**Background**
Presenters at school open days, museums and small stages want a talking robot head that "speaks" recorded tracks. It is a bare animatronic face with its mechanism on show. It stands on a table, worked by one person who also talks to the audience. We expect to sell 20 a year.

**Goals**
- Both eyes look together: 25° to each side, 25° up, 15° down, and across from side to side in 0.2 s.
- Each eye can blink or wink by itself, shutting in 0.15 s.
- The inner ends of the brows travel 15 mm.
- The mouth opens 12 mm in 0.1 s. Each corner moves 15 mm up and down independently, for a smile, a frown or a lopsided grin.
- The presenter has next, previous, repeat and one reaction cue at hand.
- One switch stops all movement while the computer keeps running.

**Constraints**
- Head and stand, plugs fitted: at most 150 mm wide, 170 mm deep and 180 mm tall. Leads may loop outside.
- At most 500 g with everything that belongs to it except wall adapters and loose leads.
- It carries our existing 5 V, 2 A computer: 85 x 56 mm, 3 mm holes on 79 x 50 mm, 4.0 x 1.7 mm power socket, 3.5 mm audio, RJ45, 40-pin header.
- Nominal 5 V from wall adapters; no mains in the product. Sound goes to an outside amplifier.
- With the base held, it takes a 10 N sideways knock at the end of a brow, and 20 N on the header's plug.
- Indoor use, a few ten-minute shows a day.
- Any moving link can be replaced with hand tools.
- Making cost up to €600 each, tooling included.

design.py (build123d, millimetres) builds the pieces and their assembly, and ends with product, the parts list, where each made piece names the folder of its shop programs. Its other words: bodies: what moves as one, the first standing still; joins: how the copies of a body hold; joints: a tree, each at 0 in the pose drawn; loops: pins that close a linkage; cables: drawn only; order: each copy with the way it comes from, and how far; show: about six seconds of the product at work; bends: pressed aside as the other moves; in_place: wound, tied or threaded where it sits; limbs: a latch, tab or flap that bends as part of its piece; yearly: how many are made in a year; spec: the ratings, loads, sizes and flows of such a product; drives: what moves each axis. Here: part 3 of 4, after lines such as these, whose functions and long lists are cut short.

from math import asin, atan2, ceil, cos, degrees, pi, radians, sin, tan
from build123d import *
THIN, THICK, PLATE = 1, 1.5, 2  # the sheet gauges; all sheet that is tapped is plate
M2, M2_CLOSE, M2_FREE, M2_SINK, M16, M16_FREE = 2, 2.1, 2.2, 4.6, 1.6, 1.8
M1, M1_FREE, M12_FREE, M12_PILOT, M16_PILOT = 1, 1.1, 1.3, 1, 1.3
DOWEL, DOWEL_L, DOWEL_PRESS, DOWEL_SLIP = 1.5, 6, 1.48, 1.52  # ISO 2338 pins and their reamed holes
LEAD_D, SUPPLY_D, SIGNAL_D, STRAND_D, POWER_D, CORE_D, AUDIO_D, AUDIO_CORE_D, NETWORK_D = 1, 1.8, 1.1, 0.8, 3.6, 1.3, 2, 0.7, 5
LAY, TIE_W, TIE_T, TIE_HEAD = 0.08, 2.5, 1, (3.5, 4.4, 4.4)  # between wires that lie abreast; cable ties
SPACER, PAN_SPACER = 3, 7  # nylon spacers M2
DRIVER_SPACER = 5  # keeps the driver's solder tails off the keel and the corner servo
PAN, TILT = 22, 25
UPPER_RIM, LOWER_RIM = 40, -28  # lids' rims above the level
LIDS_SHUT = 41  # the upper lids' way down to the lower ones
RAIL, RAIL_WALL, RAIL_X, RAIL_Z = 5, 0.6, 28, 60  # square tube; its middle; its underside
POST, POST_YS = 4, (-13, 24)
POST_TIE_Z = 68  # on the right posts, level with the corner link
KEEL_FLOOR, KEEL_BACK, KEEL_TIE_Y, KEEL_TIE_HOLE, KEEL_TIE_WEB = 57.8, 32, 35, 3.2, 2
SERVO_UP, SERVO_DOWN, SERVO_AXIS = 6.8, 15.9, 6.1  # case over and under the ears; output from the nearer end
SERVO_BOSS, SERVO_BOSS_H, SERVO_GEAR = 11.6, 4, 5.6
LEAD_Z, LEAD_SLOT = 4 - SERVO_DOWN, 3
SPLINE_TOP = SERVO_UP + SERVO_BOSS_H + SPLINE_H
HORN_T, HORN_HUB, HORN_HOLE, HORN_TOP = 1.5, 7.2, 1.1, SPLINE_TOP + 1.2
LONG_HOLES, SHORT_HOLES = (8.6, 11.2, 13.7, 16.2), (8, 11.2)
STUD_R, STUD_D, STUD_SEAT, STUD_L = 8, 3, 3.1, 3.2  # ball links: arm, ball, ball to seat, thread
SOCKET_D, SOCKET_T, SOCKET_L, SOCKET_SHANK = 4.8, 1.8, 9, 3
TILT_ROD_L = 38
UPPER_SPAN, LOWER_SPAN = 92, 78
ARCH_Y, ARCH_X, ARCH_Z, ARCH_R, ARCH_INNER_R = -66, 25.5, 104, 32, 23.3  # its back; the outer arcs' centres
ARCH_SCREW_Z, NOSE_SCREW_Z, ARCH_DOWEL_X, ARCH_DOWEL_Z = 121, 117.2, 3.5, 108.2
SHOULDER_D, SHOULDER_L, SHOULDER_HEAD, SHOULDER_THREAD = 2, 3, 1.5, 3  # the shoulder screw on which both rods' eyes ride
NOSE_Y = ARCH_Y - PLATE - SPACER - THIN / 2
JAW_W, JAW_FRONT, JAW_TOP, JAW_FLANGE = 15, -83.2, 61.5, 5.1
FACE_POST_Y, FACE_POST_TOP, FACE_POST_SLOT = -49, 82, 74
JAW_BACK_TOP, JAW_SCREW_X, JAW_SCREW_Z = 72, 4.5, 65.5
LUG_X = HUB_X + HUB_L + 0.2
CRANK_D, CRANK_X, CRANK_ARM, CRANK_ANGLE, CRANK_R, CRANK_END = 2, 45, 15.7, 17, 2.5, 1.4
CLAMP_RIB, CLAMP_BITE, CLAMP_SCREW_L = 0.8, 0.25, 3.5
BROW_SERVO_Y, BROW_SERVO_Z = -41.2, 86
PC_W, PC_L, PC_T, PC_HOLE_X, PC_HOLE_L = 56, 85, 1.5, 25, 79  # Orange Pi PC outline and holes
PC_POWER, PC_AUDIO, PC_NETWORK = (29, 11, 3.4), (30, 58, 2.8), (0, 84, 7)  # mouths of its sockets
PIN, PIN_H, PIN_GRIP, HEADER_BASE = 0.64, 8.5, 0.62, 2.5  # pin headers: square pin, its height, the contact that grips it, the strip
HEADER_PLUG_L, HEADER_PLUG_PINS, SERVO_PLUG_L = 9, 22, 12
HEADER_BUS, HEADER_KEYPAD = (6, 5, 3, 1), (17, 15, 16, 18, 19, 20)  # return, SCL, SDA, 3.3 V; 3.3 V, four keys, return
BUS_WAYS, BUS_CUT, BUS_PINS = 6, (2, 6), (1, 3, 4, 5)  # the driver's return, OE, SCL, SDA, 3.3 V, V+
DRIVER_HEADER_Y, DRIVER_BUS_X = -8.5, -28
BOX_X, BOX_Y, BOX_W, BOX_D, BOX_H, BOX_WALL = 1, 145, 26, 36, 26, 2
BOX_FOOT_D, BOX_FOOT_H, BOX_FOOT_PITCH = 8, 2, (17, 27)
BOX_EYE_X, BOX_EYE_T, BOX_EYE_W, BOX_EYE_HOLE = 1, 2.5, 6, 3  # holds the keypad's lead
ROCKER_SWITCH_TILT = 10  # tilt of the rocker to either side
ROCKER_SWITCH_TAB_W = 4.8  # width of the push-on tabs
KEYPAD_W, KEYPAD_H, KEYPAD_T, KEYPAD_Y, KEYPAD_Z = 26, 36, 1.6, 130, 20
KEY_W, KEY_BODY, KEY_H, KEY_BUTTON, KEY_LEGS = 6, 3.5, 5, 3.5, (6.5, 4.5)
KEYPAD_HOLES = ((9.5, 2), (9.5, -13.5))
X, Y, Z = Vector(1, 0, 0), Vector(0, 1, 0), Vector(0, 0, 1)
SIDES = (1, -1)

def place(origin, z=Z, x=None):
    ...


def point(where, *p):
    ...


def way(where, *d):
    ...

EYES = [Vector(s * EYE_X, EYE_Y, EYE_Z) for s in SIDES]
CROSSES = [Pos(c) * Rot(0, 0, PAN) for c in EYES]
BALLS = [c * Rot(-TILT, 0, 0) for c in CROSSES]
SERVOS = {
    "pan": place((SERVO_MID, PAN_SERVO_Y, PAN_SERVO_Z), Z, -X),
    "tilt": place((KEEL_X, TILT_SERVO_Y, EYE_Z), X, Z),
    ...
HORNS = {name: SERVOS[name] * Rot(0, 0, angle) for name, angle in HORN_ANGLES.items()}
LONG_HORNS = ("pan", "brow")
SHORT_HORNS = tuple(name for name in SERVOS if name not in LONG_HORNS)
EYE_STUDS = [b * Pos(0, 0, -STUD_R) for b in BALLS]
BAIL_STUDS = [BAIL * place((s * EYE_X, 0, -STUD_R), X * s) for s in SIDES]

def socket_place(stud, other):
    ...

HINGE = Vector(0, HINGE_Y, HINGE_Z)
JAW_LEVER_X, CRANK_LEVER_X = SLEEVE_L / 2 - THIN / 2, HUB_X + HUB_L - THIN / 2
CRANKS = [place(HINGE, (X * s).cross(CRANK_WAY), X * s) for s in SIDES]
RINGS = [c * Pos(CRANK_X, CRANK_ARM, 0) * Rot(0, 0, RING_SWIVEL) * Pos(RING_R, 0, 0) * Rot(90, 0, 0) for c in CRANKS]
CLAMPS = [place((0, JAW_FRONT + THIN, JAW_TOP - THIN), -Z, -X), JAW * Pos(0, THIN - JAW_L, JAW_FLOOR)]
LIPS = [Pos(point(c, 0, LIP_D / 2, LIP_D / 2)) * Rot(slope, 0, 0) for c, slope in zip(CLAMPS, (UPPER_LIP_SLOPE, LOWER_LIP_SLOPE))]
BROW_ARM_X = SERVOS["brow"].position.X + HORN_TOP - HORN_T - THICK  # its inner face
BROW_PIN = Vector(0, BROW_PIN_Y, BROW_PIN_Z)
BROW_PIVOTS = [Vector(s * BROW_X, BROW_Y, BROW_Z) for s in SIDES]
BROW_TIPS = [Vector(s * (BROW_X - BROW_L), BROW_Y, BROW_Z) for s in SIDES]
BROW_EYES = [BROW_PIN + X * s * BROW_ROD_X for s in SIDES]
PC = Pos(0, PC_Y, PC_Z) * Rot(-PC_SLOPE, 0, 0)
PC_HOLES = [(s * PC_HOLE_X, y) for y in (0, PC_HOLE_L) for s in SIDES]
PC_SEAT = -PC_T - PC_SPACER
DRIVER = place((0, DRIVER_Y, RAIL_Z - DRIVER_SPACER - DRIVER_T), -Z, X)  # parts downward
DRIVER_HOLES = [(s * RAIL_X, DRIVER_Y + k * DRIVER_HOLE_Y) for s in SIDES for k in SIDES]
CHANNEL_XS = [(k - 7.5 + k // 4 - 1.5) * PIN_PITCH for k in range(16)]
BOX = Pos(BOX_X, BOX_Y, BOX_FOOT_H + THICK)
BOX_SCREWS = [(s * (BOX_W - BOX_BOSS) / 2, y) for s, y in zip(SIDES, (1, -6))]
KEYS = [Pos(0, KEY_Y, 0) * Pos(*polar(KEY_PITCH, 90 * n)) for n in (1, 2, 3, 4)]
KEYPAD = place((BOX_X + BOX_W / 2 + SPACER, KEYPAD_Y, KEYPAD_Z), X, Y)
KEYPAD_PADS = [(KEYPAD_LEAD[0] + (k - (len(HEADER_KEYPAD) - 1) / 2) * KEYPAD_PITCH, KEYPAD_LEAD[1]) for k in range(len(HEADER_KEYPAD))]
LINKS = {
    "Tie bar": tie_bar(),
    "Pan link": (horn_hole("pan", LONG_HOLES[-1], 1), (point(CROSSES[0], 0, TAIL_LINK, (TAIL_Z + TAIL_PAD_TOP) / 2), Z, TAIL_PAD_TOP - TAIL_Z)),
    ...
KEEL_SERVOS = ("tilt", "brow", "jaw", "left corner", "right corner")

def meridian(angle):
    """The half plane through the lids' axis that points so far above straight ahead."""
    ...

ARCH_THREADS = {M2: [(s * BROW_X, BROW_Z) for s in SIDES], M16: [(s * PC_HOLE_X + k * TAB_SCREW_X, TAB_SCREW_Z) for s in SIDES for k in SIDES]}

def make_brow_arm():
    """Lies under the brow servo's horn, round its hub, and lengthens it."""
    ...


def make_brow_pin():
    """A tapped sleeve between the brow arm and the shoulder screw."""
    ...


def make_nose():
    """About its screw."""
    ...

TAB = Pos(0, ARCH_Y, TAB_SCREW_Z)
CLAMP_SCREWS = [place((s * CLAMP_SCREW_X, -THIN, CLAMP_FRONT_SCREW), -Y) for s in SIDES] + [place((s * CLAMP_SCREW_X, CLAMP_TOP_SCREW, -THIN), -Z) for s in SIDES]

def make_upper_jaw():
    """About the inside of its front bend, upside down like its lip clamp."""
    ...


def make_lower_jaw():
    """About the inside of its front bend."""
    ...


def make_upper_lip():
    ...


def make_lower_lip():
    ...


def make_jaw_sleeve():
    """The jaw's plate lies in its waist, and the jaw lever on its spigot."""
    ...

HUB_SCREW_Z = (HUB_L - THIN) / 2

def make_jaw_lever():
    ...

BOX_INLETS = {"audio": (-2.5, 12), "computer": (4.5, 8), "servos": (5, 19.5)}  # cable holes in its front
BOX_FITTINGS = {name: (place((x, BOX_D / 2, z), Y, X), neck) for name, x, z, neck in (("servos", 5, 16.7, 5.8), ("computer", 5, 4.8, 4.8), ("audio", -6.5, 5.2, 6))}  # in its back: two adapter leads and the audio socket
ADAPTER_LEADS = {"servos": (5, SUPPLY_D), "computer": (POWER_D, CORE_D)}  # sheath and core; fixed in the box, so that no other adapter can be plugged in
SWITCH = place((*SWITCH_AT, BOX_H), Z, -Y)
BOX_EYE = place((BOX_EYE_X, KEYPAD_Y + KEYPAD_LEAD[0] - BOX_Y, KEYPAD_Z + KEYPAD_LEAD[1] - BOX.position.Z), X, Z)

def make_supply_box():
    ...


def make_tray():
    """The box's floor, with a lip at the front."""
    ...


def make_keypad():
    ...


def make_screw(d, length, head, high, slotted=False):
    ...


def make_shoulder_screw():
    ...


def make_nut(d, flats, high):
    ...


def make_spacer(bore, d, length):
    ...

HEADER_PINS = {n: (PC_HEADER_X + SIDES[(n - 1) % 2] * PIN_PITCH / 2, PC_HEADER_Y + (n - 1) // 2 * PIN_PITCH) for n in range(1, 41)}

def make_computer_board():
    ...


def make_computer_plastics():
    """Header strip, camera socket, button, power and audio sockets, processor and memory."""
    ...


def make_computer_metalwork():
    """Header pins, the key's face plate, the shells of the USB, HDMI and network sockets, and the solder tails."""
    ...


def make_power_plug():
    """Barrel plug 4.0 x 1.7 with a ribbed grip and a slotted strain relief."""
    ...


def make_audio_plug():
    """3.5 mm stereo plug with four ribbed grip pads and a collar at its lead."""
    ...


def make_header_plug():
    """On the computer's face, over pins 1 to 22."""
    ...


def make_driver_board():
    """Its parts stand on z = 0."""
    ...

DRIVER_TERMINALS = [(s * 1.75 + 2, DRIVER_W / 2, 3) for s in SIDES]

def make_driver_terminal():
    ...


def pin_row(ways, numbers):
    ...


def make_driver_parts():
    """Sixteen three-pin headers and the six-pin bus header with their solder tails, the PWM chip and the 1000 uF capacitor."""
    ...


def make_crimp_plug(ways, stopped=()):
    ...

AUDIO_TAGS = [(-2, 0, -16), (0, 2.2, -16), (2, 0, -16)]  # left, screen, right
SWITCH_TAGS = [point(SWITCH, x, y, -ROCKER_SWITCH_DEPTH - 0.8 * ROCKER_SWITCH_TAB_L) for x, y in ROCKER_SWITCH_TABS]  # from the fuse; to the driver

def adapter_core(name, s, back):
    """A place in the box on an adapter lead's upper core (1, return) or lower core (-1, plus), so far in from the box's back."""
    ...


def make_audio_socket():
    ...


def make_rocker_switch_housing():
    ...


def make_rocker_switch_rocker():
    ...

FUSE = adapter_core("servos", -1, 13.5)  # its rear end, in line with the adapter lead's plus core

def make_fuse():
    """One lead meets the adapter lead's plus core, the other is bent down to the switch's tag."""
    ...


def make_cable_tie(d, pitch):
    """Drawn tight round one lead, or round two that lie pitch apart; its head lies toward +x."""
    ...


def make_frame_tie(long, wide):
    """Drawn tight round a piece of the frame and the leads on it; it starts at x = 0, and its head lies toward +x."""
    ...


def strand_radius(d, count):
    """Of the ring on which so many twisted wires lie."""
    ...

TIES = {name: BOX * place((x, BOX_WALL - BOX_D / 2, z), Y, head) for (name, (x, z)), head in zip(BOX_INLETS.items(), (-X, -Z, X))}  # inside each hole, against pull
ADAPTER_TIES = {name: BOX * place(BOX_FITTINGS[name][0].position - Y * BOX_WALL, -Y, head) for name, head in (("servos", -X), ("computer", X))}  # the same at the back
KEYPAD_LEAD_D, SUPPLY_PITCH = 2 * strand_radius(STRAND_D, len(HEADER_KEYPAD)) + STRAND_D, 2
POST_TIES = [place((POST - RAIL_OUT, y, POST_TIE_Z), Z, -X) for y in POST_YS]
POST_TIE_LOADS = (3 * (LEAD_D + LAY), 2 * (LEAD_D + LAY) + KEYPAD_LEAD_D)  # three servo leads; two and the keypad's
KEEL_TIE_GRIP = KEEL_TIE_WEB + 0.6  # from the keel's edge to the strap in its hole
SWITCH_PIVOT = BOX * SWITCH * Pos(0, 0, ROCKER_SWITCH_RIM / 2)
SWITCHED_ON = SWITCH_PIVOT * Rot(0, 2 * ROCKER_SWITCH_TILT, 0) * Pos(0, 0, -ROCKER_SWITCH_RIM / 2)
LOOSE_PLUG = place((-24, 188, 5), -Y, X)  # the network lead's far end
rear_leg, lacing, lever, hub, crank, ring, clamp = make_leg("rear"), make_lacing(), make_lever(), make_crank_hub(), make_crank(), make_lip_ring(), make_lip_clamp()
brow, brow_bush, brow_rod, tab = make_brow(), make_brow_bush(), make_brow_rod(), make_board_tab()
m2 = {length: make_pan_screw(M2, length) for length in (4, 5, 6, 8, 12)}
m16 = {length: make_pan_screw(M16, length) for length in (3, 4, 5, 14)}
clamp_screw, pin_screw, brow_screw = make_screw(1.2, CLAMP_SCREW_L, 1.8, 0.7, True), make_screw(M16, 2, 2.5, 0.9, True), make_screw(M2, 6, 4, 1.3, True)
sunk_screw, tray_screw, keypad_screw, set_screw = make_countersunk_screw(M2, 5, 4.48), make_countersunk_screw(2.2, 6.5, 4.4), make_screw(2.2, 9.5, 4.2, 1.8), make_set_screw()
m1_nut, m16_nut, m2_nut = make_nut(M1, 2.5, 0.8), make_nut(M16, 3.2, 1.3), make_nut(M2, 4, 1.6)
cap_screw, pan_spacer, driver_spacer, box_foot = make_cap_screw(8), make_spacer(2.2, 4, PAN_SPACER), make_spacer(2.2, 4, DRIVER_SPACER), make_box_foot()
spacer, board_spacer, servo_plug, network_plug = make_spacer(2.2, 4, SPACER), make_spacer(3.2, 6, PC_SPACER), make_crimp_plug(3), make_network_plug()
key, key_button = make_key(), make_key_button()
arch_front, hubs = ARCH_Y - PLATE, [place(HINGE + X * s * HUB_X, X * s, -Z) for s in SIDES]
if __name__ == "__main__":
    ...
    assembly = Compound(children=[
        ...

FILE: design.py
        *[place(tip, Y.cross(tip - eye), Y) * brow_rod for tip, eye in zip(BROW_TIPS, BROW_EYES)],  # Brow rod
        Pos(BROW_ARM_X, BROW_SERVO_Y, BROW_SERVO_Z) * make_brow_arm(),  # Brow arm-1
        HORNS["brow"] * Pos(LONG_HOLES[-1], 0, HORN_TOP - HORN_T - THICK) * Rot(180, 0, 0) * make_screw(M1, 4, 2, 0.7, True),  # Arm screw-1
        HORNS["brow"] * Pos(LONG_HOLES[-1], 0, HORN_TOP) * m1_nut,  # Horn nut-2
        place(BROW_PIN + X * SHOULDER_L / 2, X) * make_brow_pin(),  # Brow pin-1
        place(BROW_PIN + X * SHOULDER_L / 2, -X) * make_shoulder_screw(),  # Shoulder screw-1
        place(BROW_PIN + X * (BROW_ARM_X + THICK), X) * m16[4],  # Brow pin screw-1
        Pos(0, NOSE_Y, NOSE_SCREW_Z) * make_nose(),  # Nose-1
        place((0, arch_front, NOSE_SCREW_Z), -Y) * spacer,  # Nose spacer-1
        place((0, NOSE_Y - THIN / 2, NOSE_SCREW_Z), -Y, X + Z) * make_screw(M16, 10, 3.2, 1, True),  # Nose screw-1
        CLAMPS[0] * make_upper_jaw(),  # Upper jaw-1
        *[place((s * JAW_SCREW_X, FACE_POST_Y + THICK, JAW_SCREW_Z), Y) * m16[4] for s in SIDES],  # Jaw screw
        *[place((s * JAW_SCREW_X, FACE_POST_Y - THIN, JAW_SCREW_Z), -Y, X) * m16_nut for s in SIDES],  # Jaw nut
        CLAMPS[1] * make_lower_jaw(),  # Lower jaw-1
        place(HINGE, X) * make_jaw_sleeve(),  # Jaw sleeve-1
        place(HINGE + X * JAW_LEVER_X, X, Z) * make_jaw_lever(),  # Jaw lever-1
        *[place(HINGE + X * s * CRANK_LEVER_X, X, Z) * lever for s in SIDES],  # Lever
        *[where * hub for where in hubs],  # Crank hub
        *[where * place((CRANK_D / 2 + 2, 0, HUB_SCREW_Z), X) * set_screw for where in hubs],  # Set screw
        *[where * crank for where in CRANKS],  # Crank
        *[where * ring for where in RINGS],  # Lip ring
        *[where * clamp for where in CLAMPS],  # Lip clamp
        *[where * screw * clamp_screw for where in CLAMPS for screw in CLAMP_SCREWS],  # Clamp screw
        LIPS[0] * make_upper_lip(),  # Upper lip-1
        LIPS[1] * make_lower_lip(),  # Lower lip-1
        *[Pos(s * PC_HOLE_X, 0, 0) * TAB * tab for s in SIDES],  # Board tab
        *[place((x, ARCH_Y + THIN, z), Y) * m16[3] for x, z in ARCH_THREADS[M16]],  # Tab screw
        *[PC * Pos(x, y, PC_SEAT) * board_spacer for x, y in PC_HOLES],  # Board spacer
        *[PC * Pos(x, y, 0) * m2[8] for x, y in PC_HOLES[:2]],  # Front board screw
        *[PC * Pos(x, y, PC_SEAT - THIN - 1.6) * m2_nut for x, y in PC_HOLES[:2]],  # Board nut
        *[PC * Pos(x, y, 0) * m2[6] for x, y in PC_HOLES[2:]],  # Rear board screw
        PC * make_computer_board(),  # Computer board-1
        PC * make_computer_plastics(),  # Computer plastics-1
        PC * make_computer_metalwork(),  # Computer metalwork-1
        PC * place(PC_POWER, X) * make_power_plug(),  # Power plug-1
        PC * place(PC_AUDIO, X, Y) * make_audio_plug(),  # Audio plug-1
        *[where * network_plug for where in (PC * place(PC_NETWORK, Y, X), LOOSE_PLUG)],  # Network plug
        PC * Pos(0, 0, HEADER_BASE) * make_header_plug(),  # Header plug-1
        DRIVER * make_driver_board(),  # Driver board-1
        DRIVER * make_driver_terminal(),  # Driver terminal-1
        DRIVER * make_driver_parts(),  # Driver parts-1
        *[Pos(x, y, RAIL_Z - DRIVER_SPACER) * driver_spacer for x, y in DRIVER_HOLES],  # Driver spacer
        *[place((x, y, DRIVER.position.Z), -Z) * m16[14] for x, y in DRIVER_HOLES],  # Driver screw
        *[Pos(x, y, RAIL_Z + RAIL) * m16_nut for x, y in DRIVER_HOLES],  # Driver nut
        *[DRIVER * Pos(x, DRIVER_HEADER_Y, HEADER_BASE) * servo_plug for x in CHANNEL_XS[4:12]],  # Servo plug
        DRIVER * Pos(DRIVER_BUS_X, 0, HEADER_BASE) * make_crimp_plug(BUS_WAYS, BUS_CUT),  # Bus plug-1
        POST_TIES[0] * make_frame_tie(POST + POST_TIE_LOADS[0], POST),  # Front post tie-1
        POST_TIES[1] * make_frame_tie(POST + POST_TIE_LOADS[1], POST),  # Rear post tie-1
        place((0, KEEL_TIE_Y - TIE_W / 2, KEEL_FLOOR + KEEL_TIE_GRIP), Y, -Z) * make_frame_tie(KEEL_TIE_GRIP + SUPPLY_D + LAY, SUPPLY_PITCH + SUPPLY_D + LAY),  # Keel tie-1
        BOX * make_tray(),  # Tray-1
        BOX * make_supply_box(),  # Supply box-1
        *[BOX * place((x, y, -THICK), -Z) * tray_screw for x, y in BOX_SCREWS],  # Tray screw
        *[BOX * Pos(0, 0, -THICK) * at * box_foot for at in GridLocations(*BOX_FOOT_PITCH, 2, 2)],  # Box foot
        ADAPTER_TIES["servos"] * make_cable_tie(ADAPTER_LEADS["servos"][0], 0),  # Servo adapter tie-1
        ADAPTER_TIES["computer"] * make_cable_tie(ADAPTER_LEADS["computer"][0], 0),  # Computer adapter tie-1
        TIES["audio"] * make_cable_tie(AUDIO_D, AUDIO_D + LAY),  # Audio tie-1
        TIES["computer"] * make_cable_tie(POWER_D, 0),  # Power tie-1
        TIES["servos"] * make_cable_tie(SUPPLY_D, SUPPLY_PITCH),  # Supply tie-1
        BOX * BOX_EYE * make_cable_tie(KEYPAD_LEAD_D, 0),  # Keypad tie-1
        BOX * SWITCH * make_rocker_switch_housing(),  # Kill switch-1
        SWITCHED_ON * make_rocker_switch_rocker(),  # Switch rocker-1
        BOX * Pos(FUSE) * make_fuse(),  # Fuse-1
        BOX * BOX_FITTINGS["audio"][0] * make_audio_socket(),  # Audio socket-1
        BOX * BOX_FITTINGS["audio"][0] * make_nut(6, 8, 1.6),  # Panel nut-1
        KEYPAD * make_keypad(),  # Keypad-1
        *[KEYPAD * where * Pos(0, 0, KEYPAD_T) * key for where in KEYS],  # Key
        *[KEYPAD * where * Pos(0, 0, KEYPAD_T) * key_button for where in KEYS],  # Key button
        *[KEYPAD * Pos(x, y, -SPACER) * make_spacer(2.7, 5, SPACER) for x, y in KEYPAD_HOLES],  # Keypad spacer
        *[KEYPAD * Pos(x, y, KEYPAD_T) * keypad_screw for x, y in KEYPAD_HOLES],  # Keypad screw
    ])


# ================================================================ the product
def copies(name, *numbers):
    return [f"{name}-{n}" for n in numbers]


def first(name, count):
    return copies(name, *range(1, count + 1))


def made(material, finish, *names, **more):
    return {name: {"folder": name.lower().replace(" ", "_"), "material": material, "finish": finish, **more} for name in names}


def bought(what, *names, **more):
    return {name: {"bought": what, **more} for name in names}


def thread(d, pitch, start, end, male=False):
    return {"male": male, "d": d, "pitch": pitch, "from": list(start), "to": list(end)}


def small_screw(what, d, pitch, length, grams, *names):
    return bought(what, *names, material="stainless steel 304", finish="stainless steel", grams=grams, threads=[thread(d, pitch, (0, 0, 0), (0, 0, -length), True)])

def hinge(name, on, moves, at, axis, span=None, **more):
    return {"name": name, "type": "hinge", "on": on, "moves": moves, "at": list(at), "axis": list(axis), **({"range": span} if span else {}), **more}


def hook(name, on, moves, at, axis):
    return {"name": name, "type": "ball", "on": on, "moves": moves, "at": list(at), "axis": list(axis), "range": {"tilt": [-15, 15], "lean": [-15, 15], "turn": [-70, 70]}}


def loop(a, b, at):
    return {"between": [a, b], "type": "ball", "at": list(at), "axis": list(Z)}


def put(*names, way=Z, travel=40, **more):
    return {"put": list(names), "from": list(way), "travel": travel, **more}


def via(*names, path):
    return {"put": list(names), "path": [list(move) for move in path]}


def each(names, way=Z, travel=40):
    return [put(name, way=way, travel=travel) for name in names]


def group(name, *steps):
    return {"group": name, "steps": list(steps)}


def tied(*names):
    return [{"put": [name], "in_place": "tied"} for name in names]


SERVO = "hobby servo micro 9 g, plastic gears, 0.15 N m, 4.8 V 0.7 A"
ROCKER = "rectangular rocker switch 21 x 15, cut-out 19.2 x 13, 1-pole, 10 A"
NO = {name: k + 1 for k, name in enumerate(SERVOS)}
HORN = {**dict(zip(LONG_HORNS, first("Long horn", 2))), **dict(zip(SHORT_HORNS, first("Short horn", 6)))}
HORN_SCREW = {**dict(zip([name for name in SERVOS if name != "tilt"], first("Horn screw", 7))), "tilt": "Tilt horn screw-1"}
EAR_SCREWS = {"tilt": copies("Servo screw", 1, 2), "left lid": copies("Servo screw", 3, 4), "right lid": copies("Servo screw", 5, 6), "jaw": copies("Servo screw", 7, 8), "brow": copies("Servo screw", 9, 10),
              "left corner": copies("Corner servo screw", 1, 2), "right corner": copies("Corner servo screw", 3, 4), "pan": first("Pan servo screw", 2)}
KEEPER = {name: copies("Keeper", 2 * k + 1, 2 * k + 2) for k, name in enumerate(LINKS)}
HANDS = ("left", "right")
LID_LINKS = [(hand, lid, f"{hand.capitalize()} {lid} lid link") for hand in HANDS for lid in ("upper", "lower")]
BOX_TIES = ("Audio tie", "Power tie", "Supply tie", "Keypad tie", "Servo adapter tie", "Computer adapter tie")
FRAME_TIES = {"Front post tie": "Post-3", "Rear post tie": "Post-4", "Keel tie": "Keel-1"}
KEY_NAMES = ("repeat", "previous", "extra", "next")
LEG_NAMES = ("Left front leg-1", "Right front leg-1", "Rear leg-1", "Rear leg-2")
GAZE, NORMAL = way(BALLS[0], 0, -1, 0), way(PC, 0, 0, 1)


def servo(name):
    return [f"Servo case-{NO[name]}", f"Servo output-{NO[name]}"]


def servo_steps(name):
    out = way(SERVOS[name], 0, 0, -1 if name == "brow" else 1)
    return [put(*servo(name), way=out), put(*EAR_SCREWS[name], way=out)]


def horn_steps(name):
    out = way(SERVOS[name], 0, 0, 1)
    return [put(HORN[name], way=out, travel=6), put(HORN_SCREW[name], way=out, travel=10)]


def keeper_steps(name, *ends):
    return [put(KEEPER[name][end], way=-LINKS[name][end][1], travel=2) for end in ends]


def eye_steps(k):
    n, hand, out, side, up = k + 1, HANDS[k].capitalize(), X * SIDES[k], way(CROSSES[k], 1, 0, 0), way(BALLS[k], 0, 0, 1)
    back = way(socket_place(EYE_STUDS[k], BAIL_STUDS[k]), 1, 0, 0)
    links = [name for which, _, name in LID_LINKS[::-1] if which == HANDS[k]]  # each is pushed through its lever into a keeper that is held behind it
    return [group(f"{HANDS[k]} gimbal", put(f"Eye insert-{n}"), put(f"Ball stud-{n}", f"Ball socket-{n}", way=up, travel=22), put(f"Eye cross-{n}", way=way(CROSSES[k], 0, 1, 0), travel=30),
                  put(f"Cross pin-{2 * n - 1}", way=side), put(f"Cross pin-{2 * n}", way=-side)),
            group(f"{HANDS[k]} eye", put(f"{hand} yoke-1"), put(f"@{HANDS[k]} gimbal", way=-Y), put(f"Pan bush-{n}"), put(f"Pan pivot screw-{n}"),
                  put(f"Tilt rod-{n}", way=back, travel=50), put(f"Ball stud-{n + 2}", f"Ball socket-{n + 2}", way=back), put(f"Eyeball-{n}", way=GAZE),
                  put(f"{hand} lower lid-1", way=meridian(LOWER_RIM - LOWER_SPAN / 2).y_dir), put(f"{hand} upper lid-1", way=meridian(UPPER_RIM + UPPER_SPAN / 2).y_dir),
                  put(f"Outer lid pin-{n}", way=out), put(*copies("Pin screw", 2 * n - 1, 2 * n), way=out),
                  *[step for name in links for step in (put(KEEPER[name][1], way=Y, travel=8), put(f"{name}-1", way=out))]),
            put(f"@{HANDS[k]} eye", way=out, travel=60), put(*copies("Yoke dowel", 2 * n - 1, 2 * n)), put(*copies("Yoke screw", 2 * n - 1, 2 * n)),
            *horn_steps(f"{HANDS[k]} lid"), *[step for name in links for step in keeper_steps(name, 0)]]


def brow_steps(k):
    """The finished rod is threaded into the loose brow; both then come down beside the nose."""
    s = SIDES[k]
    return [group(f"{HANDS[k]} brow and rod", put(f"Brow-{k + 1}"), {"put": [f"Brow rod-{k + 1}"], "in_place": "threaded"}),
            via(f"@{HANDS[k]} brow and rod", path=[(0, -2.2, 0), (s, -2.8, 0), (2.3 * s, 0, 0), (0, 0, 70)])]


def clamp_steps(k):
    up, ahead = way(CLAMPS[k], 0, 0, 1), way(CLAMPS[k], 0, -1, 0)
    return [put(f"Lip clamp-{k + 1}", way=-ahead + up * 0.02, travel=8), put(*copies("Clamp screw", 4 * k + 1, 4 * k + 2), way=ahead),
            *[via(f"Clamp screw-{4 * k + n}", path=[up * -3.5, way(CLAMPS[k], 12 * s, 0, 0)]) for n, s in zip((3, 4), SIDES)]]


def link_joint(name, on):
    (at, side, _), (_, other, _), *_ = LINKS[name]
    return (hinge if side.cross(other).length < 0.01 else hook)(name.lower() + " end", on, name.lower(), at, side)


def link_loop(name, body):
    (_, side, _), (at, other, _), *_ = LINKS[name]
    return {"between": [name.lower(), body], "at": list(at), "axis": list(side)} if side.cross(other).length < 0.01 else loop(name.lower(), body, at)


LIP_HALVES = [(f"{hand} {lip} lip", k, n) for n, hand in enumerate(HANDS) for k, lip in enumerate(("upper", "lower"))]
DRIVEN = {"pan": "eye pan", "tilt": "eye tilt", "left lid": "left lids", "right lid": "right lids", "brow": "brows", "jaw": "jaw", "left corner": "left mouth corner", "right corner": "right mouth corner"}


# Servo degrees for one degree of the joint, least and most over its range
RATIOS = {"pan": (0.86, 1.51), "tilt": (0.83, 1.02), "left lid": (0.57, 0.96), "right lid": (0.57, 0.96), "brow": (1.38, 1.69), "jaw": (1.11, 1.12), "left corner": (0.68, 0.8), "right corner": (0.68, 0.8)}


def lip_limb(name, k, n):
    s, ring = SIDES[n], (LIPS[k].inverse() * RINGS[n]).position
    root = Vector(s * (JAW_W / 2 + 0.5), 0, 0)
    return {"name": name, "of": ("Upper lip-1", "Lower lip-1")[k], "box": [[min(root.X, s * 80), -3, -3], [max(root.X, s * 80), 90, 3]],
            "at": list(point(LIPS[k], *root)), "axis": list(way(LIPS[k], *(ring - root).cross(Z).normalized())), "range": [-14, 18]}


def mouth(jaw, corners):
    """Jaw and cranks, with the lips as the rings bend them."""
    ring = RINGS[0].position - HINGE
    reach = (RINGS[0].position - point(LIPS[0], JAW_W / 2, 0, 0)).length
    lifts = [ring.rotate(Axis.X, -corners).Z - ring.rotate(Axis.X, own).Z for own in (0, jaw)]
    return {"jaw": jaw, **{f"{hand} mouth corner": corners for hand in HANDS}, **{name: round(degrees(asin(lifts[k] / reach)), 1) for name, k, _ in LIP_HALVES}}


LEAD_COLOURS = ("#d9682a plastic", "#b02a1e plastic", "#4a2a1c plastic")  # pulse, 5 V, return: the PCA9685 module's three rows, from its middle to its edge
TIE_END, SHEATH_END = 4.8, 9  # behind the box's front
ADAPTER_END = 6  # where the adapter leads' sheaths end, in from the box's back
KEYPAD_TWIST, BUS_TWIST = 24, 40  # pitches of the twisted leads
PLUG_TOP = point(DRIVER, 0, DRIVER_HEADER_Y, HEADER_BASE + SERVO_PLUG_L)
LEAD_LOW = PLUG_TOP.Z - 5.8  # where the leads turn up into their plugs


def rounded(corners, most):
    """Lines and arcs through corners, each taken as wide as its neighbours allow."""
    p = [Vector(c) for c in corners]
    runs = [b - a for a, b in zip(p, p[1:])]
    turns = [0, *(tan(radians(a.get_angle(b) / 2)) for a, b in zip(runs, runs[1:])), 0]
    edges, at = [], p[0]
    for k in range(1, len(p) - 1):
        if turns[k] > 0.002:
            lead = turns[k] * min(most, *(0.99 * runs[j].length / (turns[j] + turns[j + 1]) for j in (k - 1, k)))
            start, end = p[k] - runs[k - 1].normalized() * lead, p[k] + runs[k].normalized() * lead
            edges += [Edge.make_line(at, start), Edge.make_tangent_arc(start, runs[k - 1], end)]
            at = end
    return edges + [Edge.make_line(at, p[-1])]


def cable(d, finish, marks):
    through = [["frame", [round(v, 2) for v in at], [round(v, 3) for v in heading]] for at, heading in marks]
    return {"d": d, "finish": finish, "through": through}


def laid(d, finish, *corners, most=9):
    edges = rounded(corners, most)
    steps = [(e, ceil(e.length / (12 if e.geom_type == GeomType.LINE else min(12, 0.7 * e.radius)))) for e in edges if e.length > 0.6 or e is edges[0]]
    marks = [(e @ (k / n), e % (k / n)) for e, n in steps for k in range(n)] + [(edges[-1] @ 1, edges[-1] % 1)]
    return cable(d, finish, [m for k, m in enumerate(marks) if k == 0 or (m[0] - marks[k - 1][0]).length > 0.6])


def angle_about(axis, a, b):
    return degrees(atan2(a.cross(b).dot(axis), a.dot(b)))


def frames_along(corners, most, across):
    """Even steps along a way: place, heading and a direction across it that doesn't twist; and the length of a step."""
    path = Wire(rounded(corners, most))
    count, frames = ceil(path.length / 2.4), []
    for n in range(count + 1):
        heading = path % (n / count)
        across = (across - heading * across.dot(heading)).normalized()
        frames.append((path @ (n / count), heading, across))
    return frames, path.length / count


def beside(d, finish, frames, step, outs):
    """One wire that lies so far out from each step of a way."""
    drifts = [Vector(), *((b - a) / (2 * step) for a, b in zip(outs, outs[2:])), Vector()]
    return cable(d, finish, [(at + out, (ahead + drift - ahead * drift.dot(ahead)).normalized()) for (at, ahead, _), out, drift in zip(frames, outs, drifts)])


def side_by_side(d, finishes, corners, across, *lies, most=9):
    """A ribbon. lies: places on its way, each with the direction across it there; the last is its end."""
    (frames, step), twists = frames_along(corners, most, across), [0]
    for k, (at, direction) in enumerate(lies, 1):
        n = min(range(len(frames)), key=lambda n: (frames[n][0] - Vector(at)).length)
        (_, ahead, side), repeat = frames[n], 360 if k == len(lies) else 180
        turn = (angle_about(ahead, side, direction) - twists[-1] + repeat / 2) % repeat - repeat / 2
        twists += [twists[-1] + turn * j / (n + 1 - len(twists)) for j in range(1, n + 2 - len(twists))]
    sides = [side.rotate(Axis((0, 0, 0), ahead), twist) for (_, ahead, side), twist in zip(frames, twists)]
    return [beside(d, finish, frames, step, [side * (k - (len(finishes) - 1) / 2) * (d + LAY) for side in sides]) for k, finish in enumerate(finishes)]


def twisted(d, finishes, pitch, starts, rise, corners, ends, fan):
    """Wires twisted into one lead. They gather from their own starts as they rise, and part toward their own ends over the length fan."""
    start, end = [sum(tips, Vector()) / len(tips) for tips in (starts, ends)]
    frames, step = frames_along([start, start + rise, *corners, end], 14, X)
    length, wires = step * (len(frames) - 1), []
    for k, finish in enumerate(finishes):
        seat, outs = angle_about(*frames[-1][1:], ends[0] - end) + (0.25 + SIDES[k % 2] * ((k + 1) // 2)) * 360 / len(finishes), []
        for n, (_, ahead, side) in enumerate(frames):
            out = side.rotate(Axis((0, 0, 0), ahead), seat + 360 * min(n * step - length + fan, 0) / pitch) * strand_radius(d, len(finishes))
            for own, share in ((starts[k] - start, n * step / rise.length), (ends[k] - end, (length - n * step) / fan)):
                out += (own - out) * (1 + cos(pi * min(share, 1))) / 2
            outs.append(out)
        wires.append(beside(d, finish, frames, step, outs))
    return wires


def servo_lead(name, channel, reach, *corners, flat=()):
    start, bend = [point(SERVOS[name], SERVO_AXIS + x, 0, LEAD_Z) for x in (-LEAD_SLOT / 2, reach)]
    plug = [(CHANNEL_XS[channel], PLUG_TOP.Y, z) for z in (LEAD_LOW, PLUG_TOP.Z)]
    return side_by_side(LEAD_D, LEAD_COLOURS, [start, bend, *corners, *plug], way(SERVOS[name], 0, 1, 0), *flat, (plug[-1], Y))


def down_post(post, out, top, bottom):
    """Two corners on a right post's outer face, so far out from it, above and below its tie."""
    return [point(POST_TIES[post], POST + out, 0, z - POST_TIE_Z) for z in (top, bottom)]


def tied_lead(name, channel, reach, before, post, layer, after, flat=()):
    """A servo lead that crosses high over the right corner link and lies flat under a post's tie."""
    out = (layer + 0.5) * (LEAD_D + LAY)
    held = [(at, Y) for at in down_post(post, out, POST_TIE_Z + TIE_W + 4, RAIL_Z)]
    return servo_lead(name, channel, reach, *before, *down_post(post, out, 77 + 1.5 * layer, 50 - 1.5 * layer), *after, flat=[*flat, *held])


def header_ways(pins):
    return [point(PC, *HEADER_PINS[n], HEADER_BASE + HEADER_PLUG_L) for n in pins]


def inlet(name, y, dx=0):
    x, z = BOX_INLETS[name]
    return point(BOX, x + dx, y - BOX_D / 2, z)


def tag(name, at, *backs):
    return [point(BOX * BOX_FITTINGS[name][0] * Pos(at), 0, 0, -back) for back in backs]


def plug_out(mouth, axis, *reaches):
    return [point(PC * Pos(mouth), *(axis * reach)) for reach in reaches]


def core(finish, s):
    """One of the computer lead's two cores, soldered and sleeved in the box to its like in the adapter's lead."""
    return laid(CORE_D, finish, *[inlet("computer", y) + Z * s * (CORE_D / 2 + 0.05) for y in (SHEATH_END, SHEATH_END + 3)], *[point(BOX, *adapter_core("computer", s, back)) for back in (8.5, ADAPTER_END)])


def adapter_leads():
    """Both wall adapters' leads, drawn cut short behind the box, and the servo lead's cores: return to the green return wire, plus to the fuse."""
    loose = {"servos": [(16, 195, 2.6), (16, 206, 2.6)], "computer": [(6, 191, 1.9), (6, 203, 1.9)]}
    leads = [laid(ADAPTER_LEADS[name][0], "black rubber", *[point(BOX * BOX_FITTINGS[name][0], 0, 0, z) for z in (-ADAPTER_END, 12)], *ends, most=20) for name, ends in loose.items()]
    back = laid(SUPPLY_D, "black plastic", *[point(BOX, *adapter_core("servos", 1, y)) for y in (ADAPTER_END, 8.5)], *[inlet("servos", y, SUPPLY_PITCH / 2) for y in (21, 18)])
    plus = laid(SUPPLY_D, "red plastic", point(BOX, *adapter_core("servos", -1, ADAPTER_END)), point(BOX, *(FUSE + Y * 3.5)))
    return [*leads, back, plus]


def servo_supply(k):
    """Return or plus: from the driver's terminal back under the driver, through the keel's tie, to the box."""
    dx, under = SUPPLY_PITCH * (0.5 - k), KEEL_FLOOR - SUPPLY_D / 2 - LAY / 2
    terminal = [point(DRIVER * Pos(DRIVER_TERMINALS[1 - k]), 0, reach, 0) for reach in (-3, 9.2 - 2.2 * k)]
    frame = [(17 + dx, terminal[1].Y, 49), (17 + dx, -6, 41.5), (17 + dx, 13 + dx / 2, 41.5), (dx, KEEL_TIE_Y - 9 + dx / 2, under), (dx, KEEL_TIE_Y + 8 - dx / 3, under)]
    loose = [(13 + dx, 66, 50.5 - 2 * k), (15 + dx, 100, 44 - 3 * k), inlet("servos", -9, dx)]
    switch = point(BOX, *SWITCH_TAGS[1]) + X * ROCKER_SWITCH_TAB_W / 2
    turn = inlet("servos", switch.Y - BOX_Y + BOX_D / 2, dx)
    end = [turn, (turn.X, turn.Y, switch.Z), switch] if k else [inlet("servos", 18, dx)]
    return laid(SUPPLY_D, "#8fc2a5 plastic", *terminal, *frame, *loose, *end, most=14)


def audio_lead():
    """Two screened cores; in the box their two centres and their joined screens go each to its tag."""
    end = inlet("audio", TIE_END)
    loose = [(70.4, -4, 110), (55, 15, 99), (42.5, 38, 84), (31, 62, 65), (21, 92, 42), (21, 103, 23.5), inlet("audio", -14), inlet("audio", -1)]
    cores = side_by_side(AUDIO_D, ["white plastic"] * 2, [*plug_out(PC_AUDIO, X, 34, 40.8), *loose, end], way(PC, 0, 1, 0), (inlet("audio", -3), X), (end, X), most=25)
    wires = []
    for k, (finish, at) in enumerate(zip(("white plastic", "copper", "red plastic"), AUDIO_TAGS)):
        start, (near, on) = end + X * (k - 1) * (AUDIO_D + LAY) / 2, tag("audio", at, 2.5, 0)
        turn = start + Y * 2.2
        wires.append(laid(AUDIO_CORE_D, finish, start, turn, (turn.X, turn.Y, on.Z - 1), near, on))
    return cores + wires


def bus_lead():
    ways = [point(DRIVER * Pos(DRIVER_BUS_X, 0, HEADER_BASE + SERVO_PLUG_L), *at) for at in pin_row(BUS_WAYS, BUS_PINS)]
    middle = sum(ways, Vector()) / len(ways)
    side = [(-27, -12, 152), (-38, 8, 128), (-40, 11, 90), (-40.5, middle.Y, 52), (-40.5, middle.Y, 29), (middle.X, middle.Y, 29)]
    return twisted(SIGNAL_D, ("#2a4a9a plastic", "white plastic", "#3f8a4a plastic", "red plastic"), BUS_TWIST, header_ways(HEADER_BUS), NORMAL * 14, side, ways, 14)


def keypad_lead():
    eye = BOX * BOX_EYE
    frame = [(-28, 0, 141), (-38, 24, 116), (-37, 24, 90), *down_post(1, POST_TIE_LOADS[1] - KEYPAD_LEAD_D / 2, 79, 58), (-35, 22, 45), (-34.5, 4, 38), (-35, -11, 34), (-24, -27, 38), (-3, -25, 44), (10, -19, 41), (14, -12, 33)]
    loose = [(25, -2, 35), (29, 15, 39), (20, 40, 40), (12, 80, 29), (-2, 108, 26), *[point(eye, 0, 0, z) for z in (-14, -BOX_EYE_T - 2)]]
    colours = ("#d8c64a plastic", "#6f83b8 plastic", "white plastic", "#d8c64a plastic", "#6f83b8 plastic", "#3f8a4a plastic")
    pads = [point(KEYPAD, *at) for at in KEYPAD_PADS]
    return twisted(STRAND_D, colours, KEYPAD_TWIST, header_ways(HEADER_KEYPAD), NORMAL * 10, frame + loose, pads, pads[0].X - eye.position.X - TIE_W)


# Supply: two wall adapters, each with its own current limit, have their leads fixed in the supply box; no mains enters the robot.
#   Servo rail, 5.3 V 6 A, 5.6 A with all eight stalled and then 4.9 V at the servos: the adapter's lead, fuse (6.3 A), kill switch (10 A),
#   green pair 0.75 mm2, tied in the box and to the keel, the driver's terminal and its 1000 uF.
#   Computer rail, 5 V 2 A: the adapter's lead, soldered in the box to the black two-core lead, barrel plug. The computer gives 3.3 V, 15 mA, to the driver's chip and the keypad.
# Servos, 0.7 A each, by their three-wire leads: channel 4 right lids, 5 brows, 6 eye pan, 7 jaw, 8 eye tilt, 9 left corner, 10 right corner,
#   11 left lids. Each reads its own potentiometer; there are no brakes or limit switches, and each axis's limits are taught.
#   The kill switch cuts all eight and leaves the computer running.
# Signals: the common return, SCL, SDA and 3.3 V from the computer's header to pins 1, 3, 4 and 5 of the driver; a network lead for teaching.
#   3.3 V, four keys and return go to the keypad's six pads by six twisted wires, tied to the right rear post and to the box.
#   Sound goes as left, right and screen to the box's socket, for an outside amplifier.
CABLES = [
    *servo_lead("right lid", 4, 8, (-37.5, -5, 50), (-35, -9, 42), (-20, -7, 35), (-12, 1, LEAD_LOW)),
    *tied_lead("brow", 5, 3.4, [(-31, -39, 76.5), (-36, -22, 81)], 0, 2, [(-20, -10, 34), (-9, -2, 31.5)]),
    *tied_lead("pan", 6, 14, [(-32.1, -21, 83)], 0, 1, [(-17, -13, 36), (-5.1, -4, 34)]),
    *tied_lead("jaw", 7, 4.6, [(-11, -29.8, 80), (-31.2, -22, 80)], 0, 0, [(-18, -16, 40), (-4, -14, 38), (-2.5, -2, LEAD_LOW + 1)]),
    *tied_lead("tilt", 8, 3.4, [(-10.9, -7, 115.5), (-10, -7, 101.3), (-10, 14.5, 101.3), (-12, 14.5, 87), (-31.6, 15, 82)], 1, 0, [(-14, 22, 41), (2.5, 21, LEAD_LOW)],
               flat=[((-10.9, -15.8, 112.5), Y), ((-10.9, -8, 114), X), ((-10, -2, 101.3), X), ((-10, 8, 101.3), X)]),
    *tied_lead("left corner", 9, 3.4, [(-20, 9.6, 89.3), (-34.5, 11, 81)], 1, 1, [(-14, 27, 37), (5.1, 26, LEAD_LOW)]),
    *servo_lead("right corner", 10, 3.6, (15.5, 24, 89.5), (15.5, 26, 46), (7.6, 24, LEAD_LOW)),
    *servo_lead("left lid", 11, 4.5, (34.2, -3, 70), (41.5, -3, 62), (33, -5, 44), (14, -2, LEAD_LOW)),
    servo_supply(0), servo_supply(1),
    laid(POWER_D, "black rubber", *plug_out(PC_POWER, X, 33, 46.5), (70, -26, 116), (63, 2, 102), (47, 40, 84), (35, 72, 61), (23, 103, 42), (7, 115, 12), inlet("computer", -1), inlet("computer", SHEATH_END), most=40),
    *[core(finish, s) for finish, s in zip(("black plastic", "red plastic"), SIDES)],
    *adapter_leads(),
    *audio_lead(),
    laid(NETWORK_D, "#d9a520 plastic", *plug_out(PC_NETWORK, Y, 9, 20), (-4, 85, 71), (-19, 122, 47), (-24, 162, 5), point(LOOSE_PLUG, 0, 0, 9), most=60),
    *bus_lead(),
    *keypad_lead(),
]

product = {
    "name": "Talking animatronic face",
    "yearly": 20,
    "pieces": {
        **made("aluminium 5052-H32", "#9a3f1c paint", "Base"),
        **made("aluminium 6061-T6", "aluminium", "Neck flange", "Pivot block"),
        **made("PVC", "#6b6468 plastic", "Neck"),
        **made("structural steel S355", "steel", "Left front leg", "Right front leg", "Rear leg"),
        **made("mild steel S235", "steel", "Rail", "Post", "Side bar", "Board post", "Cross strip", "Hinge lug", "Keel", "Face post", "Crank", "Lip ring"),
        **made("mild steel S235", "#77726a paint", "Nose", "Upper jaw"),
        **made("mild steel S235", "blackened steel", "Lower jaw", "Jaw sleeve", "Crank hub", "Lever", "Jaw lever"),
        **made("aluminium 5052-H32", "aluminium", "Deck", "Left yoke", "Right yoke", "Arch", "Brow", "Board tab", "Tray"),
        **made("ABS", "#ece9e0 plastic", "Eyeball", "Eye insert"),
        **made("PA12", "#666a6c plastic", "Left upper lid", "Left lower lid", "Right upper lid", "Right lower lid"),
        **made("PA12", "white plastic", "Eye cross", "Tilt bail"),
        **made("PA12", "black plastic", "Lip clamp", "Supply box"),
        **made("acetal (POM)", "white plastic", "Brow arm"),
        **made("brass C360", "brass", "Pan bush", "Bail bush"),
        **made("stainless steel 303", "stainless steel", "Outer lid pin", "Brow pin", "Brow bush"),
        **made("stainless steel 304", "stainless steel", "Inner lid pin", *LINKS, "Brow rod"),
        **made("PA6", "#f0ece8 plastic", "Upper lip", "Lower lip", flexible=True),
        **made("FR4", "#7a3b2a plastic", "Keypad"),
        **bought(SERVO, "Servo case", material="PC", finish="#1c2f8f plastic", grams=8.3),
        **bought(SERVO, "Servo output", material="acetal (POM)", finish="white plastic", grams=0.3, threads=[thread(M2, 0.4, (0, 0, SPLINE_TOP), (0, 0, SPLINE_TOP - 4))]),
        **bought("servo horn, single arm 18, 21 teeth", "Long horn", material="acetal (POM)", finish="white plastic", grams=0.3),
        **bought("servo horn, single arm 13, 21 teeth", "Short horn", material="acetal (POM)", finish="black plastic", grams=0.25),
        **bought("micro ball link 3, thread-forming stud 1.6", "Ball stud", material="stainless steel 303", finish="stainless steel", grams=0.2, threads=[thread(M16, -0.35, (0, 0, -STUD_SEAT), (0, 0, -STUD_SEAT - STUD_L), True)]),
        **bought("micro ball link 3, thread-forming stud 1.6", "Ball socket", material="PA6", finish="black plastic", grams=0.1, threads=[thread(M16, 0.35, (SOCKET_L, 0, 0), (SOCKET_L - 4.7, 0, 0))]),
        **bought(f"ROD M1.6x{TILT_ROD_L}", "Tilt rod"),
        **bought("half-length grooved pin 1.5 x 6, stainless, DIN 1472", "Cross pin", material="stainless steel 303", finish="stainless steel", grams=0.08),
        **bought("push-on pushrod keeper for 1 mm wire, 2.4 x 1.2, polyurethane", "Keeper", material="TPE", finish="white plastic", grams=0.01),
        **bought(f"ISO2338 {DOWEL}x{DOWEL_L}", "Yoke dowel", "Arch dowel"),
        **bought("ISO7045 M2x4", "Keel screw", "Horn screw", "Yoke screw"),
        **bought("ISO7045 M2x5", "Servo screw", "Post screw", "Bail pivot screw"),
        **bought("ISO7045 M2x6", "Tilt horn screw", "Block screw", "Rear board screw"),
        **bought("ISO7045 M2x8", "Pan pivot screw", "Front board screw"),
        **bought("ISO4762 M2x8", "Corner servo screw"),  # a ball-end key reaches them past the rails
        **bought("ISO7045 M2x12", "Pan servo screw"),
        **bought("ISO7045 M1.6x3", "Tab screw"),
        **bought("ISO7045 M1.6x4", "Brow pin screw", "Jaw screw"),
        **bought("ISO7045 M1.6x5", "Arch screw"),
        **bought("ISO7045 M1.6x14", "Driver screw"),  # their small heads clear the bus header
        **bought("ISO10642 M2x5", "Base screw", "Deck screw"),
        **bought("ISO4026 M2x2", "Set screw"),
        **bought("ISO4032 M2", "Board nut"),
        **bought("ISO4032 M1.6", "Jaw nut", "Driver nut"),
        **bought("TAPPING 2.2x9.5", "Keypad screw"),
        **small_screw("thread-forming screw 1.2 x 3.5, head 1.8, slotted, stainless", 1.2, -0.25, CLAMP_SCREW_L, 0.03, "Clamp screw"),
        **small_screw("slotted cheese head screw M1 x 4, DIN 84, stainless", M1, 0.25, 4, 0.03, "Arm screw"),
        **small_screw("slotted cheese head screw M1 x 5, DIN 84, stainless", M1, 0.25, 5, 0.04, "Bail screw"),
        **bought("hexagon nut M1, DIN 934, stainless", "Horn nut", material="stainless steel 304", finish="stainless steel", grams=0.03, threads=[thread(M1, 0.25, (0, 0, 0), (0, 0, 0.8))]),
        **small_screw("spectacle screw M1.6 x 2, head 2.5, slotted, stainless", M16, 0.35, 2, 0.06, "Pin screw"),
        **small_screw("slotted pan head screw M2 x 6, ISO 1580, stainless", M2, 0.4, 6, 0.25, "Brow screw"),
        **small_screw("slotted pan head screw M1.6 x 10, ISO 1580, stainless", M16, 0.35, 10, 0.2, "Nose screw"),
        **small_screw("slotted shoulder screw 2 x 3, M1.6, head 4, stainless", M16, 0.35, SHOULDER_THREAD, 0.25, "Shoulder screw"),
        **small_screw("countersunk tapping screw 2.2 x 6.5, stainless", 2.2, -0.8, 6.5, 0.2, "Tray screw"),
        **bought("round spacer M2 x 3, bore 2.2, outside 4, nylon", "Servo spacer", material="PA6", finish="natural white nylon", grams=0.03),
        **bought("round spacer M2 x 5, bore 2.2, outside 4, nylon", "Driver spacer", material="PA6", finish="natural white nylon", grams=0.05),
        **bought("round spacer M2 x 3, bore 2.2, outside 4, aluminium", "Nose spacer", material="aluminium 6061-T6", finish="aluminium", grams=0.07),
        **bought("round spacer M2 x 7, bore 2.2, outside 4, nylon", "Pan spacer", material="PA6", finish="natural white nylon", grams=0.07),
        **bought("miniature cable tie 2.5 wide, nylon, tail cut off", *BOX_TIES, *FRAME_TIES, material="PA6", finish="black plastic", grams=0.1),
        **bought(f"FOOT {BOX_FOOT_D}x{BOX_FOOT_H}", "Box foot"),
        **bought("round spacer M3 x 2, bore 3.2, outside 6, nylon", "Board spacer", material="PA6", finish="natural white nylon", grams=0.05),
        **bought("round spacer M2.5 x 3, bore 2.7, outside 5, nylon", "Keypad spacer", material="PA6", finish="natural white nylon", grams=0.05),
        **bought("binding wire 0.5, soft steel", "Lacing", material="mild steel S235", finish="blackened steel", grams=0.02),
        **bought("single-board computer 85 x 56 with memory card, 5 V 3 W", "Computer board", material="FR4", finish="#2f4f48 plastic", grams=16),
        **bought("single-board computer 85 x 56 with memory card, 5 V 3 W", "Computer plastics", material="PBT-GF30", finish="black plastic", grams=9),
        **bought("single-board computer 85 x 56 with memory card, 5 V 3 W", "Computer metalwork", material="brass C260", finish="nickel", grams=18),
        **bought("16-channel PWM servo driver module PCA9685, 5 V 8 A", "Driver board", material="FR4", finish="#16284a plastic", grams=5),
        **bought("16-channel PWM servo driver module PCA9685, 5 V 8 A", "Driver terminal", material="PA6", finish="#6fa060 plastic", grams=1.5),
        **bought("16-channel PWM servo driver module PCA9685, 5 V 8 A", "Driver parts", material="PBT-GF30", finish="black plastic", grams=4),
        **bought("barrel plug 4.0 x 1.7, moulded, 5 V 3 A", "Power plug", material="PVC", finish="black plastic", grams=3),
        **bought("audio plug 3.5 stereo, moulded", "Audio plug", material="PVC", finish="white plastic", grams=3),
        **bought("network plug RJ45 with boot", "Network plug", material="PC", finish="#d9a520 plastic", grams=2),
        **bought("crimp socket housing 2 x 11, 2.54 pitch, with three keying plugs", "Header plug", material="PBT-GF30", finish="black plastic", grams=2),
        **bought("crimp socket housing 1 x 3, 2.54 pitch", "Servo plug", material="PBT-GF30", finish="black plastic", grams=0.3),  # turned round, it keeps 5 V in the middle and harms nothing
        **bought("crimp socket housing 1 x 6, 2.54 pitch, with two keying plugs", "Bus plug", material="PBT-GF30", finish="black plastic", grams=0.6),
        **bought(ROCKER, "Kill switch", material="pa66", finish="black plastic", grams=3),
        **bought(ROCKER, "Switch rocker", material="pa66", finish="black plastic", grams=1),
        **bought("wire-ended fuse 2.4 x 7, 125 V 6.3 A", "Fuse", material="copper", finish="#3f8a4a plastic", grams=0.2),
        **bought("round stereo jack socket 3.5, neck M6", "Audio socket", material="PBT-GF30", finish="black plastic", grams=2, threads=[thread(6, 0.75, (0, 0, -BOX_WALL), (0, 0, 2.5), True)]),
        **bought("push key for boards, 6 x 6 x 5, sprung, 12 V 50 mA", "Key", material="PA6", finish="black plastic", grams=0.25),
        **bought("push key for boards, 6 x 6 x 5, sprung, 12 V 50 mA", "Key button", material="acetal (POM)", finish="#3a3634 plastic", grams=0.04),
        **bought("panel nut M6 x 0.75", "Panel nut", material="brass C360", finish="nickel", grams=0.4, threads=[thread(6, 0.75, (0, 0, 0), (0, 0, 1.6))]),
    },
    "bodies": {
        "frame": ["Base-1"],
        "switch rocker": ["Switch rocker-1"],
        **{f"{name} key": [f"Key button-{n}"] for n, name in enumerate(KEY_NAMES, 1)},
        **{f"{name} horn": [servo(name)[1], HORN[name], HORN_SCREW[name]] for name in SERVOS if name not in ("tilt", "brow")},
        "tilt horn": [servo("tilt")[1], HORN["tilt"], HORN_SCREW["tilt"], "Tilt bail-1", "Bail screw-1", "Horn nut-1", "Ball stud-3", "Ball stud-4"],
        "brow horn": [servo("brow")[1], HORN["brow"], HORN_SCREW["brow"], "Brow arm-1", "Arm screw-1", "Horn nut-2", "Brow pin-1", "Brow pin screw-1", "Shoulder screw-1"],
        **{f"{hand} cross": [f"Eye cross-{n}", *copies("Cross pin", 2 * n - 1, 2 * n)] for n, hand in enumerate(HANDS, 1)},
        **{f"{hand} eye": [f"Eyeball-{n}", f"Eye insert-{n}", f"Ball stud-{n}"] for n, hand in enumerate(HANDS, 1)},
        **{f"{hand} tilt rod": [f"Tilt rod-{n}", *copies("Ball socket", n, n + 2)] for n, hand in enumerate(HANDS, 1)},
        **{f"{hand} {lid} lid": [f"{hand.capitalize()} {lid} lid-1"] for hand, lid, _ in LID_LINKS},
        **{name.lower(): [f"{name}-1", *KEEPER[name]] for name in LINKS},
        **{f"{hand} brow": [f"Brow-{n}"] for n, hand in enumerate(HANDS, 1)},
        **{f"{hand} brow rod": [f"Brow rod-{n}"] for n, hand in enumerate(HANDS, 1)},
        "lower jaw": ["Lower jaw-1", "Jaw sleeve-1", "Jaw lever-1", "Lip clamp-2", "Lower lip-1", *copies("Clamp screw", 5, 6, 7, 8)],
        **{f"{hand} crank": [f"Crank-{n}", f"Crank hub-{n}", f"Lever-{n}", f"Set screw-{n}", f"Lip ring-{n}"] for n, hand in enumerate(HANDS, 1)},
    },
    "joins": [  # "solder" on steel is silver solder, by torch, before any plastic piece goes on
        ["Neck-1", "Neck flange-1", "glue"],
        *[[f"Lacing-{3 * k + n}", other, "tie"] for k, leg in enumerate(LEG_NAMES) for n in (1, 2, 3) for other in (leg, "Neck-1")],
        *[[leg, f"Rail-{k % 2 + 1}", "solder"] for k, leg in enumerate(LEG_NAMES)],
        *[[f"Post-{k + 1}", f"{bar}-{k // 2 + 1}", "solder"] for k in range(4) for bar in ("Rail", "Side bar")],
        *[[f"Cross strip-{n}", f"Rail-{k}", "solder"] for n in (1, 2) for k in (1, 2)],
        *[[f"Hinge lug-{n}", "Cross strip-1", "solder"] for n in (1, 2)],
        ["Face post-1", "Keel-1", "solder"], ["Nose-1", "Upper jaw-1", "solder"], ["Lower jaw-1", "Jaw sleeve-1", "solder"], ["Jaw lever-1", "Jaw sleeve-1", "solder"],
        *[[f"Lever-{n}", f"Crank hub-{n}", "solder"] for n in (1, 2)],
        *[[f"Lip ring-{n}", f"Crank-{n}", "solder"] for n in (1, 2)],
        *[[f"Eyeball-{n}", f"Eye insert-{n}", "glue"] for n in (1, 2)],
        *[[f"Cross pin-{k + 1}", f"Eye cross-{k // 2 + 1}", "press"] for k in range(4)],
        *[[pin, "Pivot block-1", "glue"] for pin in first("Inner lid pin", 2)],
        *[[pin, "Pivot block-1", "press"] for pin in first("Arch dowel", 2)],
        *[[pin, "Deck-1", "press"] for pin in first("Yoke dowel", 4)],
        *[[keeper, f"{name}-1", "press"] for name in LINKS for keeper in KEEPER[name]],
        *[[f"{tie}-1", on, "tie"] for tie, on in FRAME_TIES.items()],
        ["Kill switch-1", "Supply box-1", "snap"],
        *[[foot, "Tray-1", "glue"] for foot in first("Box foot", 4)],  # self-adhesive
        *[[f"Tilt rod-{n}", f"Ball socket-{n + k}", "glue"] for n in (1, 2) for k in (0, 2)],  # cyanoacrylate, once the rod's length is set
        *[[*pair, "glue"] for n, hand in enumerate(HANDS, 1) for pair in (  # thread locker
            (f"Pan pivot screw-{n}", f"{hand.capitalize()} yoke-1"), (f"Brow screw-{n}", "Arch-1"), (f"Set screw-{n}", f"Crank hub-{n}"),
            *[(screw, f"{hand.capitalize()} yoke-1") for screw in copies("Pin screw", 2 * n - 1, 2 * n)])],
        ["Bail pivot screw-1", "Deck-1", "glue"], ["Brow pin screw-1", "Brow pin-1", "glue"], ["Shoulder screw-1", "Brow pin-1", "glue"],  # thread locker
        ["Bail screw-1", "Horn nut-1", "glue"], ["Arm screw-1", "Horn nut-2", "glue"],  # locking varnish, which spares the horns
        *[[key, "Keypad-1", "solder"] for key in first("Key", 4)], ["Fuse-1", "Kill switch-1", "solder"],  # soft solder
        *[[f"{plug}-1", f"Computer {socket}-1", "press"] for plug, socket in (("Power plug", "plastics"), ("Audio plug", "plastics"), ("Network plug", "metalwork"), ("Header plug", "metalwork"))],
        *[[plug, "Driver parts-1", "press"] for plug in (*first("Servo plug", 8), "Bus plug-1")],
    ],
    "joints": [
        hinge("eye pan", "frame", "left cross", EYES[0], Z, [-30 - PAN, 30 - PAN]),
        hinge("right eye pan", "frame", "right cross", EYES[1], Z),
        hinge("eye tilt", "left cross", "left eye", EYES[0], way(CROSSES[0], -1, 0, 0), [-20 - TILT, 28 - TILT]),
        hinge("right eye tilt", "right cross", "right eye", EYES[1], way(CROSSES[1], -1, 0, 0)),
        *[hinge(f"{hand} lids", "frame", f"{hand} upper lid", c, X, [-6, LIDS_SHUT]) for hand, c in zip(HANDS, EYES)],
        *[hinge(f"{hand} lower lid", "frame", f"{hand} lower lid", c, X) for hand, c in zip(HANDS, EYES)],
        hinge("brows", "frame", "left brow", BROW_PIVOTS[0], Y, [-3, 23]),
        hinge("right brow", "frame", "right brow", BROW_PIVOTS[1], -Y),
        hinge("kill switch", "frame", "switch rocker", SWITCH_PIVOT.position, way(SWITCH_PIVOT, 0, -1, 0), [0, 2 * ROCKER_SWITCH_TILT], holds_by=["Switch rocker-1", "Kill switch-1"]),
        *[{"name": f"{name} key", "type": "slide", "on": "frame", "moves": f"{name} key", "at": list(point(KEYPAD * where, 0, 0, KEYPAD_T + KEY_H)), "axis": list(-X),
           "range": [0, 0.25]} for name, where in zip(KEY_NAMES, KEYS)],
        hinge("jaw", "frame", "lower jaw", HINGE, X, [0, 20]),
        *[hinge(f"{hand} mouth corner", "frame", f"{hand} crank", HINGE + X * s * LUG_X, -X, [-36, 36]) for hand, s in zip(HANDS, SIDES)],
        *[hinge(f"{name} servo", "frame", f"{name} horn", point(where, 0, 0, SERVO_UP + SERVO_BOSS_H), way(where, 0, 0, 1)) for name, where in SERVOS.items()],
        link_joint("Tie bar", "left cross"), link_joint("Pan link", "pan horn"), link_joint("Jaw link", "jaw horn"),
        *[link_joint(f"{hand.capitalize()} corner link", f"{hand} corner horn") for hand in HANDS],
        *[link_joint(name, f"{hand} lid horn") for hand, _, name in LID_LINKS],
        *[hook(f"{hand} tilt rod end", "tilt horn", f"{hand} tilt rod", stud.position, X) for hand, stud in zip(HANDS, BAIL_STUDS)],
        *[hook(f"{hand} brow rod end", "brow horn", f"{hand} brow rod", eye, X) for hand, eye in zip(HANDS, BROW_EYES)],
    ],
    "loops": [
        link_loop("Tie bar", "right cross"), link_loop("Pan link", "left cross"), link_loop("Jaw link", "lower jaw"),
        *[link_loop(f"{hand.capitalize()} corner link", f"{hand} crank") for hand in HANDS],
        *[link_loop(name, f"{hand} {lid} lid") for hand, lid, name in LID_LINKS],
        *[loop(f"{hand} tilt rod", f"{hand} eye", stud.position) for hand, stud in zip(HANDS, EYE_STUDS)],
        *[loop(f"{hand} brow rod", f"{hand} brow", tip) for hand, tip in zip(HANDS, BROW_TIPS)],
    ],
    "limbs": [lip_limb(*half) for half in LIP_HALVES],
    # the lips slide loosely in the rings, which bend them aside
    "bends": [[lip, ring] for lip in ("Upper lip-1", "Lower lip-1") for ring in first("Lip ring", 2)],
    # the servo's 0.05 N m steady, 0.15 N m at stall and 500 deg/s, each through its linkage's worst ratio
    "drives": [{"joint": DRIVEN[name], "by": servo(name), "rated": round(0.05 * least, 3), "peak": round(0.15 * least, 3), "speed": round(500 / most)} for name, (least, most) in RATIOS.items()],
    "cables": CABLES,
    "order": [
        group("frame", put("Rail-1", "Rail-2"), *each(first("Cross strip", 2)), put(*first("Hinge lug", 2), way=-Y), put(*first("Post", 4)), put("Side bar-1", way=X), put("Side bar-2", way=-X),
              *[put(leg, way=X * SIDES[k % 2]) for k, leg in enumerate(LEG_NAMES)]),
        put("@frame"),
        group("jaw", put("Jaw sleeve-1"), put("Jaw lever-1", way=X), put("Lower jaw-1", way=-Z), put("Lower lip-1"), *clamp_steps(1)),
        *[step for n, s in enumerate(SIDES, 1) for step in (
            group(f"hub {n}", put(f"Crank hub-{n}"), put(f"Lever-{n}", way=X * s)),
            group(f"crank {n}", put(f"Crank-{n}"), {"put": [f"Lip ring-{n}"], "in_place": "opened"}))],
        put("@jaw", way=-Y), put("@hub 1"), put("@hub 2"), put("@crank 1", way=X), put("@crank 2", way=-X), put(*first("Set screw", 2), way=-Z),
        group("muzzle", put("Upper jaw-1"), put("Nose-1"), put("Upper lip-1", way=-Z), *clamp_steps(0)),
        group("brow arm", put(HORN["brow"]), put("Brow arm-1", way=-X), put("Arm screw-1", way=-X), put("Horn nut-2", way=X), put("Brow pin-1", way=-X), put("Brow pin screw-1", way=X)),

        group("keel", put("Keel-1"), put("Face post-1", way=-Z), put("Pivot block-1", way=X), put(*first("Block screw", 2), way=-X),
              put("Inner lid pin-1", way=X), put("Inner lid pin-2", way=-X), put(*first("Arch dowel", 2), way=-Y),
              put("@muzzle", way=-Y), put(*first("Jaw screw", 2), way=Y, travel=8), put(*first("Jaw nut", 2), way=-Y, travel=4),
              put(*copies("Servo spacer", 1, 2), way=X), put(*copies("Servo spacer", 3, 4), way=-X),
              *[step for name in KEEL_SERVOS for step in servo_steps(name)], *[step for hand in HANDS for step in horn_steps(f"{hand} corner")],
              put(HORN["tilt"], way=X), put("@brow arm", way=X), put(HORN_SCREW["brow"], way=X)),
        put("@keel", travel=90), put(*first("Keel screw", 2), way=-Z),
        via("Jaw link-1", path=[X * 3.5, Z * 30]), *keeper_steps("Jaw link", 1), *horn_steps("jaw"), *keeper_steps("Jaw link", 0),
